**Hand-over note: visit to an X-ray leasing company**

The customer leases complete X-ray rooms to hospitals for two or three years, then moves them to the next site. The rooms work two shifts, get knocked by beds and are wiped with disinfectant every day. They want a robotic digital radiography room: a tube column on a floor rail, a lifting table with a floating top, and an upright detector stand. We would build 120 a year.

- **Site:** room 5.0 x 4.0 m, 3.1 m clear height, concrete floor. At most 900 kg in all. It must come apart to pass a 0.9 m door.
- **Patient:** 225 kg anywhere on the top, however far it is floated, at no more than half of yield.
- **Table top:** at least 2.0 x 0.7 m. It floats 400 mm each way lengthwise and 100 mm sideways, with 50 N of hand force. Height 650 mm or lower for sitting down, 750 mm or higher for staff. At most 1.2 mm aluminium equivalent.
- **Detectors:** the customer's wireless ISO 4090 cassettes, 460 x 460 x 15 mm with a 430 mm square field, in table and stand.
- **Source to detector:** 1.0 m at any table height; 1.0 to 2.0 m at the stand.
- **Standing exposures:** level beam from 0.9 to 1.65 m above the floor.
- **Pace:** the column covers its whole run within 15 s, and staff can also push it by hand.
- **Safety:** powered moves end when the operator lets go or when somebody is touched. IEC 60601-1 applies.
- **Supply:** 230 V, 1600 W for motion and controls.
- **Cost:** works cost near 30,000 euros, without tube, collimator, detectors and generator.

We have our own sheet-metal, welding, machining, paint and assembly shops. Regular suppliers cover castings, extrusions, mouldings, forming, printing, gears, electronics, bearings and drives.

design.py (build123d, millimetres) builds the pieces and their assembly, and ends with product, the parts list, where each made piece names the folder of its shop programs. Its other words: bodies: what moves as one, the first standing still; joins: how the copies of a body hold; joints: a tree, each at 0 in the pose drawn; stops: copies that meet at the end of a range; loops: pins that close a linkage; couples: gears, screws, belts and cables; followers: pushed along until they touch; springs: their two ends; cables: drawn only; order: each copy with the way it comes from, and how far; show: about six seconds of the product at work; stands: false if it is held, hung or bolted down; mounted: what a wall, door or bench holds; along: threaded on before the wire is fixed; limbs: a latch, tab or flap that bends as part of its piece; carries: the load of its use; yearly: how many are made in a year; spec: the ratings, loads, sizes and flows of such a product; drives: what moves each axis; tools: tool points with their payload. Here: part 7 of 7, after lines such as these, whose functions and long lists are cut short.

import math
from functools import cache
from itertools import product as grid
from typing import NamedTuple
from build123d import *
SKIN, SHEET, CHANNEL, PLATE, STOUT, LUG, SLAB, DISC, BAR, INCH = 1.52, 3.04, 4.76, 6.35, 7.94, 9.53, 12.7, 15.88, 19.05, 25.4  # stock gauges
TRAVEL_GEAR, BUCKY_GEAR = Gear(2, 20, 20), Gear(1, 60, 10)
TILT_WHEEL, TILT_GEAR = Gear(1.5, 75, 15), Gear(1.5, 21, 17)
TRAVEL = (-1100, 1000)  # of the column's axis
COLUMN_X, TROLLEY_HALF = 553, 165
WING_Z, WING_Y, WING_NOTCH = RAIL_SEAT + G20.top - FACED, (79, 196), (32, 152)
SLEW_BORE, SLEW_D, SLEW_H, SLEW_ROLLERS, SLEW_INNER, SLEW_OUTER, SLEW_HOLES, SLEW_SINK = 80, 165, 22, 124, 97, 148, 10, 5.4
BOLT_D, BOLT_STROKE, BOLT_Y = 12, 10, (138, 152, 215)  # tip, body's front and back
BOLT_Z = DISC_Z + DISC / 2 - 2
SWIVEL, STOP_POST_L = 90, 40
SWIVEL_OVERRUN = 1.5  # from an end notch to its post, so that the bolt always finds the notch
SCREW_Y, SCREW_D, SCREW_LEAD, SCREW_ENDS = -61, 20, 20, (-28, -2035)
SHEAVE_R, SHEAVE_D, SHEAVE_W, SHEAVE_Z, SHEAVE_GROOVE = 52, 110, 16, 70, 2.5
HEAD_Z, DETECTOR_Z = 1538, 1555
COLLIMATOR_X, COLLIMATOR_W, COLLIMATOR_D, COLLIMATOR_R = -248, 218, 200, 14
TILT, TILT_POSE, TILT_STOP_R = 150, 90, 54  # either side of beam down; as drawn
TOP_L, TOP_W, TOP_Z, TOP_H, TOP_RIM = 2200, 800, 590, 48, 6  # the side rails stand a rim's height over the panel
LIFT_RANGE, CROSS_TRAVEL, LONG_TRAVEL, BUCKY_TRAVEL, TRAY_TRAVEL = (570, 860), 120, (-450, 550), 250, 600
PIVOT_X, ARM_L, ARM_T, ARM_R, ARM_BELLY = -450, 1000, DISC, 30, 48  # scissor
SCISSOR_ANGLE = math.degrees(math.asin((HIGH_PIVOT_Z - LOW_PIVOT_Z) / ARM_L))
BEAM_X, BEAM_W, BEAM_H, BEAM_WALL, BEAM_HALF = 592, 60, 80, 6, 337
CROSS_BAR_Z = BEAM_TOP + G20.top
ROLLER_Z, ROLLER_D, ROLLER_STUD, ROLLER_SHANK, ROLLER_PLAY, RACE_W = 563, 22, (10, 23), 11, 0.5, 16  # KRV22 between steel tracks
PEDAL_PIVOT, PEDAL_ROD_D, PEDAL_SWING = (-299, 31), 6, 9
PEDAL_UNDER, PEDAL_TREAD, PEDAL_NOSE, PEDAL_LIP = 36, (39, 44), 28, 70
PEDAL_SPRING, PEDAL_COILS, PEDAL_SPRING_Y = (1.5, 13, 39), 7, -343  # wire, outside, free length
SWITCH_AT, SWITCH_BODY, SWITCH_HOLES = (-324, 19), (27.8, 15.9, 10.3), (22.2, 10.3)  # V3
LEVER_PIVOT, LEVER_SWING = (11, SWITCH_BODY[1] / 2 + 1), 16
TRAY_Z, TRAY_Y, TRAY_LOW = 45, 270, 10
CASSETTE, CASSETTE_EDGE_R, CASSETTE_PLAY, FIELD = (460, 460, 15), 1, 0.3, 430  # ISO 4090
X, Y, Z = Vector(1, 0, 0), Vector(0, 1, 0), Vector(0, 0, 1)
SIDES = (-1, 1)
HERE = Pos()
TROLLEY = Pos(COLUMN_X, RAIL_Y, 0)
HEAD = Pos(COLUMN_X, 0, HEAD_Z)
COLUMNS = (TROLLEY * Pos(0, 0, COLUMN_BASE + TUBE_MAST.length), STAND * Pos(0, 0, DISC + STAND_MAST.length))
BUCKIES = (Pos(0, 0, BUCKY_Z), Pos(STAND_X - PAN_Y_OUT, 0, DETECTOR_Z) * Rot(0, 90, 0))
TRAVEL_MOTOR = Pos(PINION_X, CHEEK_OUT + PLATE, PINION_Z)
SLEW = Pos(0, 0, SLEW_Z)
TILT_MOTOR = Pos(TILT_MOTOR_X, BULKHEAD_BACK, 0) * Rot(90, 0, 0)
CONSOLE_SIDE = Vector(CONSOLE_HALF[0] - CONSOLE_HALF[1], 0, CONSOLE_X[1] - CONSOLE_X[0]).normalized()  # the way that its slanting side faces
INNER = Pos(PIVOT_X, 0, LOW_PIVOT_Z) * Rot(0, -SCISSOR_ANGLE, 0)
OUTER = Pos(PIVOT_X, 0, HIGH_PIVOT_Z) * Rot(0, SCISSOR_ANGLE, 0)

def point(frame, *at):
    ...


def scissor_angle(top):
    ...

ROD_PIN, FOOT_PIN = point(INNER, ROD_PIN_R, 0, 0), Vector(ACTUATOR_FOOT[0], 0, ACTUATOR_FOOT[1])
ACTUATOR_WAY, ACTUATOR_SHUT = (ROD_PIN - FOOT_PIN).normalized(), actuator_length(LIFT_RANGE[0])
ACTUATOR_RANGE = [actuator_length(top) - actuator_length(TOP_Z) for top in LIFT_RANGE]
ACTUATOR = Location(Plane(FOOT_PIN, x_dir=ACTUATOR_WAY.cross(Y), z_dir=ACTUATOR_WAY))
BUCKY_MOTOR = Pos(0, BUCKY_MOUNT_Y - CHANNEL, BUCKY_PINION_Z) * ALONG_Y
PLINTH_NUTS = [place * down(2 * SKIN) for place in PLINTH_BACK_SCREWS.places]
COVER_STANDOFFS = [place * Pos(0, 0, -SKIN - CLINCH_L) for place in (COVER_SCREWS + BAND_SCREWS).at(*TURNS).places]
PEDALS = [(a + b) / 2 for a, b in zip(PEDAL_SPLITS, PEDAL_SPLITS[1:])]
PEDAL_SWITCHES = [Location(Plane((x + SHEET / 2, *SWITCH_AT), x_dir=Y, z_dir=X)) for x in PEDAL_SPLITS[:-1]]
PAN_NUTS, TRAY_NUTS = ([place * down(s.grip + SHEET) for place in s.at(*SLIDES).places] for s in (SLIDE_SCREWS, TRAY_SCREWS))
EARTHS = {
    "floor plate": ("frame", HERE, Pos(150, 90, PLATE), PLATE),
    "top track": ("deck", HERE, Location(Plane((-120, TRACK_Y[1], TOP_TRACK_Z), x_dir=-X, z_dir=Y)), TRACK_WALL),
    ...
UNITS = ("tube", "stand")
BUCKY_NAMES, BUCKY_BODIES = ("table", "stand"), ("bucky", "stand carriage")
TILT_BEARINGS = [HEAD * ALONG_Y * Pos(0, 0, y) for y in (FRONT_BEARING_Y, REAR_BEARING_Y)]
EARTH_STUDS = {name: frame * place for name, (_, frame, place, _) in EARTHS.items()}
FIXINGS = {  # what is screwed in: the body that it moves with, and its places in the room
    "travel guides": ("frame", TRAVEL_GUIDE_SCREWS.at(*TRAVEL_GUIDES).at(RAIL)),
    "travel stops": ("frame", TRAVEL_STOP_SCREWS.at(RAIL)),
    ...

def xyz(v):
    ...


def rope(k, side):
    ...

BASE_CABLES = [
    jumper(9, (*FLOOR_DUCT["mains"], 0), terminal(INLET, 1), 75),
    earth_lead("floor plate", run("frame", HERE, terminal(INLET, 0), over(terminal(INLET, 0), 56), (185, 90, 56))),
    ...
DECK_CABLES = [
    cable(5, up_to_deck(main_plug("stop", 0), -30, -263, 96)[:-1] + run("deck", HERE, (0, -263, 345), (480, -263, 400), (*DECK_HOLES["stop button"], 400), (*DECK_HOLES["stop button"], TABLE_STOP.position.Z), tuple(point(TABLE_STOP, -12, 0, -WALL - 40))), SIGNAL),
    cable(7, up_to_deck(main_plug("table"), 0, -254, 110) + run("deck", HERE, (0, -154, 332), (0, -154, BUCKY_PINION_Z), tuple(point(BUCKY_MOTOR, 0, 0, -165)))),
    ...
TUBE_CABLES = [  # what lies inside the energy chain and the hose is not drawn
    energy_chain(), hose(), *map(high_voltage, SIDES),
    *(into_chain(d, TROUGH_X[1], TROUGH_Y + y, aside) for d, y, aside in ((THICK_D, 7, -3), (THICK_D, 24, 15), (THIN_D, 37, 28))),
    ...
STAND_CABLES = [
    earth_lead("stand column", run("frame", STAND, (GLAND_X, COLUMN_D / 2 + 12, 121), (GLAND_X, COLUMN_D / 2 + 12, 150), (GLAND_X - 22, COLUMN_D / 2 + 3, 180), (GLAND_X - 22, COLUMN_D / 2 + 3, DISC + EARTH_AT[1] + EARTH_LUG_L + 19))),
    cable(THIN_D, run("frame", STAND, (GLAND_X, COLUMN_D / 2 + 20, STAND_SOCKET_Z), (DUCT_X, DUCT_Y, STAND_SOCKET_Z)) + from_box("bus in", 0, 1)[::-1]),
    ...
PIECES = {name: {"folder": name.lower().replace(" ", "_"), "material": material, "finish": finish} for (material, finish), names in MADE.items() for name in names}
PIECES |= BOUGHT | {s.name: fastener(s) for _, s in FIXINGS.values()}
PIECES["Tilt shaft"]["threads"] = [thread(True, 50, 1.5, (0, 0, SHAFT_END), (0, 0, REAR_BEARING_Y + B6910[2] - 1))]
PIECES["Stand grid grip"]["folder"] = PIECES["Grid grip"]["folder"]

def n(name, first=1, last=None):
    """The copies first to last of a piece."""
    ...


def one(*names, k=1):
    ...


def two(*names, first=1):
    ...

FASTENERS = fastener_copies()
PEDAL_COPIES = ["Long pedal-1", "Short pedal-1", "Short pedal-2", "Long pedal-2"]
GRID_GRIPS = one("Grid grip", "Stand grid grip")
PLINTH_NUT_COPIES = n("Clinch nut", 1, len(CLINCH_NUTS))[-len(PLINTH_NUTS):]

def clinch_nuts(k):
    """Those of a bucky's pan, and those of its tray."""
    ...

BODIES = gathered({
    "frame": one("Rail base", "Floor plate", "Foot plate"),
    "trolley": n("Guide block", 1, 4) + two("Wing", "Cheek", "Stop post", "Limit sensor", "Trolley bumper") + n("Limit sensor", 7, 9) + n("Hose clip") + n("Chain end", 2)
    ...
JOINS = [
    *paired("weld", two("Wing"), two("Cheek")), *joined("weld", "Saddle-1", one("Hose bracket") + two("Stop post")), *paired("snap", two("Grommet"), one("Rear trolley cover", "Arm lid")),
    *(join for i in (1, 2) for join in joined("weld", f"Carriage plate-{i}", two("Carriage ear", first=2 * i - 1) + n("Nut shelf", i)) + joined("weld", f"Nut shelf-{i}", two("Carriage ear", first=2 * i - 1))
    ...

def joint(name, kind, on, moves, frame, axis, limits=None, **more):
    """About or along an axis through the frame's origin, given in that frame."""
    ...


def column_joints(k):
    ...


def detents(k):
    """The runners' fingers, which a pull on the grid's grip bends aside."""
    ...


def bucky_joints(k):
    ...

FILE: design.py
SCISSOR_RANGE = [scissor_angle(top) - SCISSOR_ANGLE for top in LIFT_RANGE]

JOINTS = [
    joint("travel", "slide", "frame", "trolley", TROLLEY * Pos(0, 0, WING_Z), X, [end - COLUMN_X for end in TRAVEL]),
    joint("travel rotor", "hinge", "trolley", "travel rotor", TROLLEY * TRAVEL_MOTOR, Y),
    joint("bolt", "slide", "trolley", "bolt", TROLLEY * Pos(0, BOLT_Y[1], BOLT_Z), Y, (0, BOLT_STROKE)),
    joint("swivel", "hinge", "trolley", "column", TROLLEY * SLEW * Pos(0, 0, SLEW_H / 2), Z, (-SWIVEL - SWIVEL_OVERRUN, SWIVEL + SWIVEL_OVERRUN), after={"bolt": BOLT_STROKE}, holds_by=one("Lock bolt", "Detent disc")),
    *column_joints(0),
    joint("tilt", "hinge", "tube carriage", "head", TILT_BEARINGS[0], Z, (-TILT - TILT_POSE, TILT - TILT_POSE)),
    joint("tilt rotor", "hinge", "tube carriage", "tilt rotor", HEAD * TILT_MOTOR, -Z),
    joint("inner scissor", "hinge", "frame", "inner scissor", INNER, -Y, SCISSOR_RANGE),
    joint("outer scissor", "hinge", "inner scissor", "outer scissor", INNER * Pos(ARM_L / 2, 0, 0), Y, [2 * angle for angle in SCISSOR_RANGE]),
    joint("deck", "hinge", "outer scissor", "deck", OUTER, -Y, SCISSOR_RANGE),
    joint("actuator", "hinge", "frame", "actuator", Pos(FOOT_PIN), Y, (-1.2, 9)),
    joint("table lift", "slide", "actuator", "actuator rod", ACTUATOR * Pos(0, 0, 200), Z, ACTUATOR_RANGE),
    joint("top across", "slide", "deck", "cross frame", Pos(0, 0, CROSS_BAR_Z), Y, (-CROSS_TRAVEL, CROSS_TRAVEL), holds_by=one("Rail brake", "Cross guide")),
    joint("top along", "slide", "cross frame", "top", Pos(0, 0, ROLLER_Z), X, LONG_TRAVEL, holds_by=one("Brake magnet", "Brake strip")),
    joint("bucky", "slide", "deck", "bucky", BUCKIES[0], X, (-BUCKY_TRAVEL, BUCKY_TRAVEL)),
    joint("bucky rotor", "hinge", "deck", "bucky rotor", BUCKY_MOTOR, Z),
    *column_joints(1),
    *bucky_joints(0), *bucky_joints(1),
    *(joint(f"pedal {k + 1}", "hinge", "frame", f"pedal {k + 1}", Pos(x, *PEDAL_PIVOT), X, (0, PEDAL_SWING)) for k, x in enumerate(PEDALS)),
    *(joint(f"switch {k}", "hinge", "frame", f"switch {k}", at * Pos(*LEVER_PIVOT, SWITCH_BODY[2] / 2), Z, (0, LEVER_SWING)) for k, at in enumerate(PEDAL_SWITCHES, 1)),
]
RANGES = {j["name"]: j.get("range") for j in JOINTS}


def stops(name, *pairs):
    return [{"joint": name, "at": at, "between": list(pair)} for at, pair in zip(RANGES[name], pairs)]


STOPPED = [
    *stops("travel", *(("Wing-1", buffer) for buffer in FASTENERS["travel buffers"][2:])),
    *stops("swivel", *(("Detent disc-1", post) for post in two("Stop post"))),
    *(stop for k, unit in enumerate(UNITS) for stop in stops(f"{unit} lift", *((f"Carriage plate-{k + 1}", buffer) for buffer in FASTENERS[f"{unit} buffers"]))),
    *stops("top across", *list(zip(two("Cross dog"), FASTENERS["cross buffers"]))[::-1]),
    *stops("top along", ("Top roller-2", "Top stop-3"), ("Top roller-1", "Top stop-4")),
    *stops("bucky", *(("Bucky pan-1", buffer) for buffer in FASTENERS["bucky buffers"])),
    *(stop for k, copy in enumerate(PEDAL_COPIES) for stop in stops(f"pedal {k + 1}", (copy, "Pedal rod-2"), (copy, "Kick bar-1"))),
]


def lifted(unit, rise):
    """A carriage's height, and the turn that its ropes give the two idle sheaves."""
    return {f"{unit} lift": rise, **{f"{unit} sheave {m + 1}": side * round(math.degrees(rise / SHEAVE_R)) for m, side in enumerate(SIDES)}}


def rolling(gear):
    """Degrees that a pinion turns for each millimetre along its rack."""
    return round(math.degrees(1 / gear.radius), 5)


COUPLES = [
    {"follows": "travel rotor", "drive": "travel", "ratio": rolling(TRAVEL_GEAR), "between": one("Travel pinion", "Travel rack")},
    {"follows": "bucky rotor", "drive": "bucky", "ratio": rolling(BUCKY_GEAR), "between": one("Bucky pinion", "Bucky rack")},
    {"follows": "tilt rotor", "drive": "tilt", "ratio": -TILT_WHEEL.teeth / TILT_GEAR.teeth, "between": one("Tilt pinion", "Tilt shaft")},
    *(couple for k, unit in enumerate(UNITS) for couple in (
        {"follows": f"{unit} screw", "drive": f"{unit} lift", "ratio": -360 / SCREW_LEAD, "between": one("Ball screw", "Ball nut", k=k + 1), "unit": True},
        {"follows": f"{unit} rotor", "drive": f"{unit} screw", "between": one("Servo pulley", "Screw pulley", k=k + 1), "belt": f"Lift belt-{k + 1}"},
        {"follows": f"{unit} weight", "drive": f"{unit} lift", "ratio": -1, "cable": True})),
]
DRIVES = [
    {"joint": "travel", "by": one("Travel servo", "Travel servo shaft"), "rated": 500, "peak": 1200, "speed": 200, "brake": True},
    *({"joint": f"{unit} lift", "by": one("Lift servo", "Lift servo shaft", k=k + 1), "rated": 300, "peak": 900, "speed": 150, "brake": True} for k, unit in enumerate(UNITS)),
    {"joint": "tilt", "by": one("Geared servo", "Geared servo shaft"), "rated": 35, "peak": 70, "speed": 20, "brake": True},
    {"joint": "bucky", "by": one("Geared servo", "Geared servo shaft", k=2), "rated": 300, "peak": 600, "speed": 180, "brake": True},
    {"joint": "table lift", "by": one("Actuator", "Actuator rod"), "rated": 10000, "peak": 10000, "speed": 9, "brake": True},
    {"joint": "bolt", "by": one("Lock solenoid", "Lock bolt"), "rated": 15, "peak": 30, "speed": 200, "brake": False},  # the coil only draws the bolt; a spring inside shoots it
]


# ---------------------------------------------------------------- order of assembly
def put(copies, way=Z, travel=150):
    return {"put": copies, "from": xyz(way), "travel": travel}


def each(copies, ways, travel=150):
    return [put([copy], way, travel) for copy, way in zip(copies, ways)]


def steer(copies, *moves):
    """Several straight moves, from the place outward."""
    return {"put": copies, "path": [xyz(move) for move in moves]}


def drive(*keys, beyond=2):
    """Screws go in along their axes, those that point one way in one step."""
    steps = []
    for key in keys:
        s, ways = FIXINGS[key][1], {}
        for copy, at in zip(FASTENERS[key], s.places):
            ways.setdefault(tuple(xyz(point(at, 0, 0, 1) - at.position)), []).append(copy)
        steps += [put(copies, way, max(s.length, s.length - s.grip + 12) + beyond) for way, copies in ways.items()]
    return steps


def clinch(copies, places, frame):
    """Each nut is pressed in along its axis."""
    return each(copies, (point(frame * at, *Z) - (frame * at).position for at in places), 10)


def group(name, first, *steps):
    return {"group": name, "steps": [{"put": first}, *steps]}


def column_steps(k):
    """A column is built from its open front and its top; the ropes go in with the weight, and their free ends are fixed last."""
    unit, title, i, j = UNITS[k], UNITS[k].title(), k + 1, 2 * k + 1
    front, right = (point(COLUMNS[k], *way) - COLUMNS[k].position for way in (-Y, X))
    ends = list(zip(FASTENERS[f"{unit} carriage ropes"], FASTENERS[f"{unit} rope lock nuts"]))
    return [
        put(two(f"{title} guide"), front), *drive(f"{unit} guides"), put(n("Guide block", 4 * i + 1, 4 * i + 4), Z, 1200),
        put(n("Stop block", 4 * i + 1, 4 * i + 4), front), *drive(f"{unit} stops", f"{unit} buffers"), put(n("Limit sensor", j + 2, j + 3), front), *drive(f"{unit} sensors"),
        group(f"{unit} carriage", n("Carriage plate", i), put(n("Nut shelf", i), front), put(two("Carriage ear", first=j), front)),
        put([f"@{unit} carriage"], front), *drive(f"{unit} blocks"), put(two("Pedestal", first=j), front),
        put(one("Ball screw", "Ball nut", k=i) + two("Screw support", first=j), front), *drive(f"{unit} supports", f"{unit} nut"),
        group(f"{unit} weight", one(f"{title} counterweight"), *each(two("Weight shoe", first=j), (Z, -Z)), *drive(f"{unit} shoes", f"{unit} weight ropes")), put([f"@{unit} weight"], Z, 2100),
        group(f"{unit} head plate", n("Head plate", i), put(two("Axle post", first=j)), put(n("Motor stool", i))), put([f"@{unit} head plate"]), *drive(f"{unit} head plate"),
        put(n("Screw pulley", i)), *drive(f"{unit} screw pulley"),
        group(f"{unit} servo", one("Lift servo", "Lift servo shaft", k=i), put(n("Servo pulley", i), -Z), *drive(f"{unit} servo pulley")), put([f"@{unit} servo"], Z, 200),
        {"put": n("Lift belt", i), "in_place": "wound"},  # a closed belt, slipped over the pulleys while the servo is loose in its slots
        *drive(f"{unit} servo", f"{unit} servo nuts", beyond=-6),
        *(group(f"{unit} sheave {m + 1}", n("Sheave", j + m), put(one("Sheave outer ring", "Sheave inner ring", k=j + m), way)) for m, way in enumerate((right, -right))),
        group(f"{unit} axle", n("Sheave axle", i), put([f"@{unit} sheave 1"], right), put([f"@{unit} sheave 2"], -right), *each(two("Axle sleeve", first=j), (right, -right))),
        put([f"@{unit} axle"], Z, 200), *drive(f"{unit} axle"),
        *(step for m, (end, nut) in enumerate(ends, 1) for step in (group(f"{unit} rope {m}", [end], put([nut], -Z, 40)), steer([f"@{unit} rope {m}"], Z * 35, front * 150))), *drive(f"{unit} rope nuts"),
        put(one(f"{title} strip"), front), *drive(f"{unit} strip head"), put(n("Strip cleat", i), -Z, 40), *drive(f"{unit} strip foot"), put(n("Column cap", i), Z, 200), *drive(f"{unit} cap"),
    ]


def bucky_steps(k):
    """Into a pan that is in place."""
    unit, i, j = BUCKY_NAMES[k], k + 1, 2 * k + 1
    up = point(BUCKIES[k], *Z) - BUCKIES[k].position
    return [
        *(put(one("Slide channel", "Slide middle", "Slide runner", k=m), up) for m in (j, j + 1)), *drive(f"{unit} slides"),
        group(f"{unit} tray", n("Tray", i), *clinch(clinch_nuts(k)[1], TRAY_NUTS, BUCKIES[k]), put(n("Cassette stop", i) + two("Cassette fence", first=j), up), *drive(f"{unit} cassette stop", f"{unit} fences"), steer(n("Detector", i), Y * -12, up * 100),
              put(two("Cassette jaw", first=j), up), *drive(f"{unit} jaws"), put(two("Ball plunger", first=j), -Y, 20),
              put(one(f"{unit.title()} tray front"), -Y), put(one(f"{unit.title()} pull"), -Y), *drive(f"{unit} pull")),
        put([f"@{unit} tray"], up), *drive(f"{unit} tray", beyond=12),
        group(f"{unit} grid", n("Grid frame", i), put(n("Grid", i), up), put([GRID_GRIPS[k]], -up), *drive(f"{unit} grid grip")),
        group(f"{unit} lid", n("Ion chamber", i), put(two("Grid runner", first=j), up), put([f"@{unit} grid"], up), put(n("Bucky lid", i), up), *drive(f"{unit} chamber")),
        put([f"@{unit} lid"], up), *drive(f"{unit} pan lid"),
    ]


def earth_steps(name):
    k, at = list(EARTHS).index(name), EARTH_STUDS[name]
    stack = n("Earth lock washer", 2 * k + 1) + n("Earth lug", k + 1) + n("Earth lock washer", 2 * k + 2)
    return [*each(stack, 3 * [point(at, *Z) - at.position], 30), *drive(f"{name} earth")]


def stop_steps(i, way):
    return [put(one("Stop collar", "Stop button", k=i), way, 40), put(n("Stop contacts", i), -way, 16)]


RAIL_STEPS = [
    put(one("Rail base")), put(two("Travel guide")), *drive("travel guides"), put(one("Travel rack")), *drive("travel rack"), put(n("Guide block", 1, 4), X, 1100),
    put(n("Stop block", 1, 4)), *drive("travel stops", "travel buffers"), put(two("Limit flag")), *drive("limit flags"), *earth_steps("rail base"),
    group("rear skate", one("Cheek"), put(one("Wing"), -Y), put(two("Limit sensor")), *drive("travel sensors")),
    group("front skate", n("Cheek", 2), put(n("Wing", 2), Y)), put(["@rear skate"]), put(["@front skate"]), *drive("skates"),
    group("travel drive", one("Travel servo", "Travel servo shaft"), put(one("Travel motor plate"), -Y), *drive("travel servo"), put(one("Travel pinion"), -Y), *drive("travel pinion")),
    put(["@travel drive"], Y), *drive("travel motor plate"),
    put(one("Rail cover")), *drive("rail cover"), *each(two("Cap bracket"), (X, -X)), *drive("cap brackets"), *each(two("Rail cap"), (X, -X)), *drive("rail caps"),
    group("trough", one("Trough"), put(one("Junction box", "Chain end")), *drive("junction box", "fixed chain end")), put(["@trough"]),
]
TUBE_COLUMN_STEPS = [
    group("disc", one("Detent disc"), put(one("Swivel flag"), -Z), *drive("swivel flag")),
    group("turntable", one("Saddle"), put(one("Hose bracket")), put(two("Stop post")), put(one("Swivel outer ring", "Swivel inner ring")), *drive("outer ring"), put(n("Limit sensor", 7, 9)), *drive("swivel sensors"),
          put(one("Hose clip") + n("Chain end", 2)), *drive("bracket clip", "moving chain end"), put(one("Swivel hub")), put(["@disc"]), *drive("inner ring")),
    group("tube column", one("Tube column"), *column_steps(0), *drive("tube gland"), put(["@turntable"], -Z), *drive("tube foot", "tube cleat")), put(["@tube column"]), *drive("saddle"),
    put(one("Lock solenoid", "Lock bolt"), Y, 100), *drive("solenoid", "trolley standoffs"), put(one("Node board"), Z, 50), *drive("trolley board"), *earth_steps("saddle"), *earth_steps("tube column"),
    group("front trolley cover", one("Front trolley cover"), *each(two("Trolley bumper"), (-X, X), 30)), put(["@front trolley cover"], -Y, 250),
    group("rear trolley cover", one("Rear trolley cover"), put(one("Grommet"))), steer(["@rear trolley cover"], Z * 230, Y * 450), *drive("trolley covers"),
    put(one("Hose hanger"), Y), *drive("hanger"), put(n("Hose clip", 2, 3), -X), *drive("hanger clips"),
]
HEAD_STEPS = [
    group("arm", one("Arm"), put(one("Root plate"), Y), put(one("Bulkhead", "Outrigger"))), put(["@arm"], -Y, 250), *drive("arm"), put(n("Hose clip", 4), X), *drive("outrigger clip"),
    put(one("Arm bumper"), -Z), *earth_steps("arm"),
    group("tilt housing", one("Tilt housing"), put(one("Tilt outer ring", "Tilt inner ring"), -Y), put(one("Tilt outer ring", "Tilt inner ring", k=2), Y)), steer(["@tilt housing"], Y * 20, Z * 150), *drive("tilt housing"),
    group("tilt servo", one("Geared servo", "Geared servo shaft"), put(one("Tilt pinion"), -Y), *drive("tilt pinion")), steer(["@tilt servo"], Y * 110, Z * 150), *drive("tilt servo"),
    put(one("Tilt shaft"), -Y), steer(one("Lock nut"), Y * 30, Z * 150), put(n("Nose spacer", 1, 4), -Y),
    group("nose", one("Nose plate"), *drive("tilt stops", "tilt stop nuts")), put(["@nose"], -Y), *drive("nose"),
    group("arm lid", one("Arm lid"), put(n("Grommet", 2) + n("Hose clip", 5)), *drive("lid clip", "lid clip nuts")), put(["@arm lid"]), *drive("arm lid"),
    group("cradle", one("Cradle"), put(n("Cradle rib", 1, 4), X), *drive("tilt dog"), *earth_steps("cradle")), put(["@cradle"], -Y), *drive("cradle"),
    group("tube", one("X-ray tube"), put(two("High-voltage plug"), Y), *each(two("Tube bumper"), (Z, -Z), 50), *earth_steps("tube housing")), put(["@tube"], X, 250), put(one("Port ring"), -X), *drive("port"),
    group("collimator", one("Collimator") + two("Collimator knob"), put(one("Proximity sensor"), Y), *drive("proximity sensor")), put(["@collimator"], -X), *drive("collar", beyond=150),
    group("handle", one("Console plate"), put(one("Loop handle"), -Y), put(n("Small grommet", 4, 6), -Y, 20), put(n("Push button", 3, 6), Y), put(n("Button nut", 3, 6), -Y, 30), *earth_steps("handle")),
    put(["@handle"], -Y), *drive("console", "console standoffs"), put(n("Node board", 2), -Y), *drive("console board"),
    group("bezel", one("Bezel"), put(one("Touch screen"), Y)), group("console shell", one("Console shell"), *stop_steps(4, CONSOLE_SIDE)), put(["@console shell"], -Y), *drive("console shell"), put(["@bezel"], -Y),
]
TABLE_STEPS = [
    put(two("Base track", "Foot lug", "Cover post")), put(two("Base lug")), put(n("Pedal lug", 1, 5)), put(one("Kick bar")),
    group("electronics", one("Electronics plate"), put(one("Drive supply", "Control supply", "Contactor", "Actuator driver", "Brake resistor", "Mains inlet", "Transformer", "Buffer battery")), *drive("devices", "toroid"), put(one("Transformer nut"), -Z, 20), *drive("main standoffs"),
          put(one("Main board")), *drive("main board"), group("service stop", one("Stop bracket"), *stop_steps(3, Z)), put(["@service stop"]), *drive("stop bracket")),
    put(n("Spacer", 1, 4)), put(["@electronics"]), *drive("electronics plate", "floor glands"), *earth_steps("floor plate"), *drive("hood standoffs"), put(one("Drip hood")), *drive("hood"),
    group("inner scissor", one("Inner tie"), put(two("Rod lug"), point(INNER, *X) - INNER.position), put(one("Inner arm"), -Y), put(n("Inner tie", 2), Y), put(n("Inner arm", 2), Y), *each(two("Roller boss"), (-Y, Y)),
          *each(n("Bush", 1, 8), (Y, -Y, -Y, Y) * 2, 20)),
    group("scissor", ["@inner scissor"], put(one("Outer arm"), -Y), put(two("Outer tie")), put(n("Outer arm", 2), Y), *each(n("Bush", 9, 12), (Y, -Y, -Y, Y), 20), put(n("Pivot shim", 3, 4), Z, 80),
          *each(n("Pivot screw", 3, 4), (Y, -Y), 50), *each(two("Roller spacer"), (Y, -Y)), *each(n("Track roller", 1, 4), (-Y, Y, -Y, Y)), *drive("outer rollers")),
    steer(["@scissor"], X * 90, Z * 500), put(two("Pivot shim"), Z, 80), *each(two("Pivot screw"), (Y, -Y), 50), *drive("base pivots"),
    steer(one("Actuator", "Actuator rod"), Y.cross(ACTUATOR_WAY) * 45, Y * 105, Z * -40, X * 700), *(steer([pin], Y * 95, X * 600) for pin in one("Load pin", "Fork pin")), *(steer([nut], Y * -60, X * 600) for nut in two("Fork nut")),
    group("plinth", one("Plinth"), *clinch(PLINTH_NUT_COPIES, PLINTH_NUTS, HERE)), put(["@plinth"], Z, 500), *drive("plinth"), put(one("Plinth back"), Y), *drive("plinth back"),
    *(put(one("Pedal switch", "Switch lever", k=k)) for k in range(1, 5)), *drive("pedal switches", "spring seats"), put(n("Pedal spring", 1, 4)), put(PEDAL_COPIES), put(two("Pedal rod"), X, 1000), *each(n("Push-on clip", 1, 4), 2 * (-X, X), 30),
    *(group(f"top track {k}", n("Top track", 2 * k - 1), put(n("Top track", 2 * k), X * side), put(n("Track lug", 3 - k), Y * side)) for k, side in ((1, -1), (2, 1))),
    put(["@top track 1"], Y), put(["@top track 2"], -Y), put(n("Pivot shim", 5, 6), Z, 80),
    *each(n("Pivot screw", 5, 6), (Y, -Y), 50), *earth_steps("top track"),
    group("stop cap", one("Stop cap"), *stop_steps(1, -Y)), *(group(f"beam {k}", n("Beam", k), put(n("Cross stop", k), way)) for k, way in ((1, -X), (2, X))),
    group("deck", one("Deck"), put(one("Bucky motor plate"), -Z), *each(n("Cover standoff", 1, 16), (at.position - point(at, 0, 0, 1) for at in COVER_STANDOFFS), 20),
          put(n("Small grommet", 1, 3), Z, 20), put(one("Geared servo", "Geared servo shaft", k=2), -Y, 60), *drive("bucky servo"),
          steer(one("Bucky pinion"), Y * 22, Z * -200), *drive("bucky pinion"), put(two("Pinion guard")), *drive("pinion guards"), put(["@beam 1"]), put(["@beam 2"]), *drive("beams", "bucky buffers", "cross buffers")),
    put(["@deck"], Z, 200), *drive("top tracks"), *drive("hold-downs", beyond=BEAM_H), put(["@stop cap"], -Y), *each(n("Beam cap", 1, 3), (Y, Y, -Y)), *drive("beam caps"),
    *(group(f"cover {k}", n("Upper cover", k), put(n("Safety edge", k), -Z)) for k in (1, 2)), *each(["@cover 1", "@cover 2"], (-Y, Y), 400), *each(two("Frame band"), (-Y, Y), 400), *drive("upper covers", "bands"),
    put(two("Bucky guide")), *drive("bucky guides"), steer(n("Bucky block", 1, 2), X * -300, Z * 100), steer(n("Bucky block", 3, 4), X * 300, Z * 100),
    group("table bucky", one("Bucky pan"), *clinch(clinch_nuts(0)[0], PAN_NUTS, BUCKIES[0]), put(one("Bucky rack"), -Z), *drive("bucky rack")), put(["@table bucky"]), *drive("bucky blocks"), *bucky_steps(0),
    put(two("Cross guide")), *drive("cross guides"), put(n("Guide block", 13, 16) + two("Rail brake"), Y, 520),
    group("cross frame", two("Cross bar"), *each(two("Long bar"), (Y, -Y)), put(n("Cross dog", 1, 4), -Z), put(two("Top roller", "Brake magnet", "Top glide"), Y),
          put(two("Top roller", "Brake magnet", "Top glide", first=3), -Y), *drive("magnets", "glides")),
    put(["@cross frame"]), *drive("cross bars"),
    group("top", one("Top panel"), *each(two("Side rail"), (Y, -Y)), *each(two("Brake strip"), (-Y, Y), 30), *each(n("Roller track", 1, 4), (-Y, -Y, Y, Y), 30)), put(["@top"], X, 1800),
    put([*n("Top stop"), *n("Top stop", 3)], X, 200), put([*n("Top stop", 2), *n("Top stop", 4)], -X, 200), *drive("top stops"), *each(two("End trim"), (X, -X)), *drive("end trims"),
]
STAND_STEPS = [
    group("stand column", one("Stand column"), *column_steps(1), put(one("Foot cover"), -Z), put(two("Foot spacer"), -Z), put(one("Foot plate"), -Z), *drive("stand foot", "stand cleat")), put(["@stand column"]), *drive("foot cover", "stand socket", "stand gland"),
    *earth_steps("stand column"),
    put(one("Box base"), -X), *drive("box base", "box standoffs"), put(n("Node board", 3), -X), *drive("box board"),
    group("box lid", one("Box lid"), *stop_steps(2, -Y), put(two("Push button"), -Y), put(two("Button nut"), Y, 30)), put(["@box lid"], -X), *drive("box lid"),
    put(one("Detector bracket"), X), *drive("detector bracket"),
    group("housing back", one("Housing back"), put(two("Side grip") + one("Grip socket"), -X), *drive("side grips", "grip socket")), put(["@housing back"], X), *drive("housing back", "housing nuts"),
    group("stand pan", n("Bucky pan", 2), *clinch(clinch_nuts(1)[0], PAN_NUTS, BUCKIES[1])), put(["@stand pan"], X), *drive("stand pan"), put(n("Small grommet", 7), X, 20), *bucky_steps(1),
    group("shell", one("Detector shell"), put(n("Shell post", 1, 4), -X), put(one("Housing bumper"), -Z)), put(["@shell"], X), *drive("shell posts"), put(one("Overhead grip")), *drive("grip bolt", "overhead grip"),
]

product = {
    "name": "Robotic digital radiography table",
    "yearly": 120,
    "pieces": PIECES,
    "bodies": BODIES,
    "joins": JOINS,
    "joints": JOINTS,
    "stops": STOPPED,
    "loops": [
        {"between": ["frame", "outer scissor"], "at": xyz(point(OUTER, ARM_L, 0, 0)), "axis": [0, 1, 0], "type": "slot", "along": [1, 0, 0]},
        {"between": ["deck", "inner scissor"], "at": xyz(point(INNER, ARM_L, 0, 0)), "axis": [0, 1, 0], "type": "slot", "along": [1, 0, 0]},
        {"between": ["actuator rod", "inner scissor"], "at": xyz(ROD_PIN), "axis": [0, 1, 0]},
    ],
    "couples": COUPLES,
    "limbs": detents(0) + detents(1),
    "followers": [{"joint": f"switch {k}", "between": [f"Switch lever-{k}", copy], "toward": -1} for k, copy in enumerate(PEDAL_COPIES, 1)],
    "springs": [{"copy": f"Pedal spring-{k + 1}", "from": ["frame", [x, PEDAL_SPRING_Y, PLATE]], "to": [f"pedal {k + 1}", [x, PEDAL_SPRING_Y, PEDAL_UNDER]]} for k, x in enumerate(PEDALS)],
    "drives": DRIVES,
    "tools": [{"on": "Collimator-1", "at": xyz(point(HEAD, COLLIMATOR_X, 0, 0)), "payload_kg": 1}, {"on": "Top panel-1", "at": [0, 0, TOP_Z], "payload_kg": 225},
              {"on": "Detector-2", "at": xyz(point(BUCKIES[1], 0, 0, TRAY_Z + CASSETTE[2])), "payload_kg": 1}],
    # Supply rails
    #   230 V 10 A: floor duct > Mains inlet (switch, fuses, filter, earth to the floor plate) > Transformer > both supplies. The user's switch is the room's isolator.
    #   48 V 21 A, 65 A for 5 s: Drive supply > Contactor > Main board > the five servos, 20.2 A rated and 50 A peak together; Brake resistor across it.
    #     The Main board's sockets take 46 A on two poles each: tube 12.6 A, 31 A peak; stand 5 A, 12 A peak; table 2.6 A, 7 A peak.
    #   24 V 25 A: Control supply > 10 A fuse on the Main board > bus (boards, sensors, brakes, screen, lamp: 6 A); > Contactor > Actuator driver (12 A).
    #     The Buffer battery lies across it, and with the mains off holds it up for 5 minutes.
    #   75 kV and stator: in one length from the generator's own cabinet through the energy chain and the slit hose, outside the column, to the X-ray tube.
    #     They are laid in from the side, and pass no closed hole with their potted plugs.
    #   Earth: green leads from the Mains inlet to the floor plate and the lift, and with the two bus cables to rail and stand. From the Junction box's
    #     earth terminal a core of its own runs through chain and hose to each of saddle, tube column and arm, and on through the shaft to cradle, tube housing and handle.
    #   The cables in the floor ducts, to the Junction box, the stand and the generator, are the installer's and not drawn
    # Loads; each servo holds its own driver, encoder and brake output, and a bus cable has 48 V, 24 V, CAN and the stop loop
    #   Travel servo, 5 A, 12 A peak: drive socket of the trolley's Node board; its two Limit sensors ride with it, and go to its inputs.
    #   Lift servos, 5 A, 12 A peak: on from the Travel servo, and drive socket of the stand's Node board; their Limit sensors go to their inputs.
    #   Geared servos, 2.6 A, 7 A peak: tilt in the bus from the trolley's to the head's Node board, bucky on the Main board's table socket.
    #   Actuator, 12 A, with its Hall encoder and end switches: one cable from the Actuator driver, which reports the table's height on the Main board's CAN.
    #     The Load pin's lead ends at that driver too, which ends either move when the load leaves what the patient gives at that height.
    #   Lock solenoid 0.33 A: output of the trolley's Node board; its bolt switch and the swivel's three Limit sensors: that board's inputs.
    #   Rail brakes and Brake magnets 1.8 A: output of the Main board.
    #   Touch screen (CAN) and Collimator lamp: the head's Node board. Its inputs: the Proximity sensor, and four Push buttons behind the console.
    #     While held, one frees the travel's brake, one the counterweighted lift's, and one draws the swivel's bolt: on 24 V, so after a stop too.
    #     The fourth must be held for every powered move; it ends when the key is let go. No key frees the tilt: the head hangs 13 N m out of balance,
    #     so only its servo turns it, and that servo's brake opens only while it has 48 V and holds the load.
    #   Detectors: on their own batteries, images by radio. Ion chambers: a lead each through a gland to the generator's exposure control.
    #   Pedal switches: inputs of the Main board. The outer two free the top, the inner two raise and lower it.
    #   Safety edges, in series: an input of their own on the Main board, whose copper also takes it to the Actuator driver's lowering enable.
    #     So a squeezed edge or a broken lead ends any descent, by pedal or by program, and the board then raises the table 30.
    #   The stand's Push buttons and the Housing bumper, which stops the descent and backs off: inputs of the stand's Node board.
    #     With the mains off, either button frees the counterweighted lift's brake while it is held.
    # Stop loop, one series circuit: 24 V > service Stop button > table's Stop button > tube socket > both Trolley bumpers > Arm bumper, both Tube bumpers and the head's Stop button
    #   and back > stand socket > stand's Stop button and back > the Main board's relay > the Contactor's coil, which cuts the servos and the Actuator.
    #   Links on the Node boards: J7 (loop back) and J8 (CAN end) head and stand.
    "cables": [*BASE_CABLES, *DECK_CABLES, *TUBE_CABLES, *STAND_CABLES, *(rope(k, side) for k in (0, 1) for side in SIDES)],
    "order": [{"put": one("Floor plate")}, *TABLE_STEPS, *RAIL_STEPS, *TUBE_COLUMN_STEPS, *HEAD_STEPS, *STAND_STEPS],
    "show": [
        {"move": lifted("tube", 350), "seconds": 0.6},  # the head crosses the table at its full height
        {"move": {"travel": -1100}, "seconds": 0.9},
        {"move": {**lifted("tube", -400), **lifted("stand", HEAD_Z - DETECTOR_Z - 400)}, "seconds": 0.9},  # a chest exposure: tube and detector track each other
        {"move": {**lifted("tube", 350), "tilt": -TILT_POSE, **lifted("stand", -900)}, "seconds": 1},
        {"move": {"travel": -COLUMN_X, "pedal 2": PEDAL_SWING, "table lift": 180}, "seconds": 0.9},  # over the table
        {"move": {"pedal 2": 0, "pedal 1": PEDAL_SWING, "top along": 450, "top across": 90}, "seconds": 0.7},
        {"move": {"travel": -COLUMN_X - 240, "bucky": -240, "top along": 0, "top across": 0, "bolt": BOLT_STROKE}, "seconds": 0.8},  # the bucky follows the beam
        {"move": {"pedal 1": 0, "pedal 3": PEDAL_SWING, "swivel": -60, "tilt": -45}, "seconds": 0.7},
        {"move": {"swivel": 0, "travel": 0, "table lift": 0, "bucky": 0, **lifted("stand", 0)}, "seconds": 1},
        {"move": {"pedal 3": 0, "bolt": 0, **lifted("tube", 0), "tilt": 0}, "seconds": 0.5},
    ],
    "carries": [{"on": ["Top panel-1"], "newtons": 2200}],
    "stands": False,
    "mounted": one("Rail base", "Trough", "Floor plate", "Foot plate"),  # by the installer's anchor bolts, which are not drawn
    "spec": {"grams": 700000, "volts": 230, "watts": 1600},
}
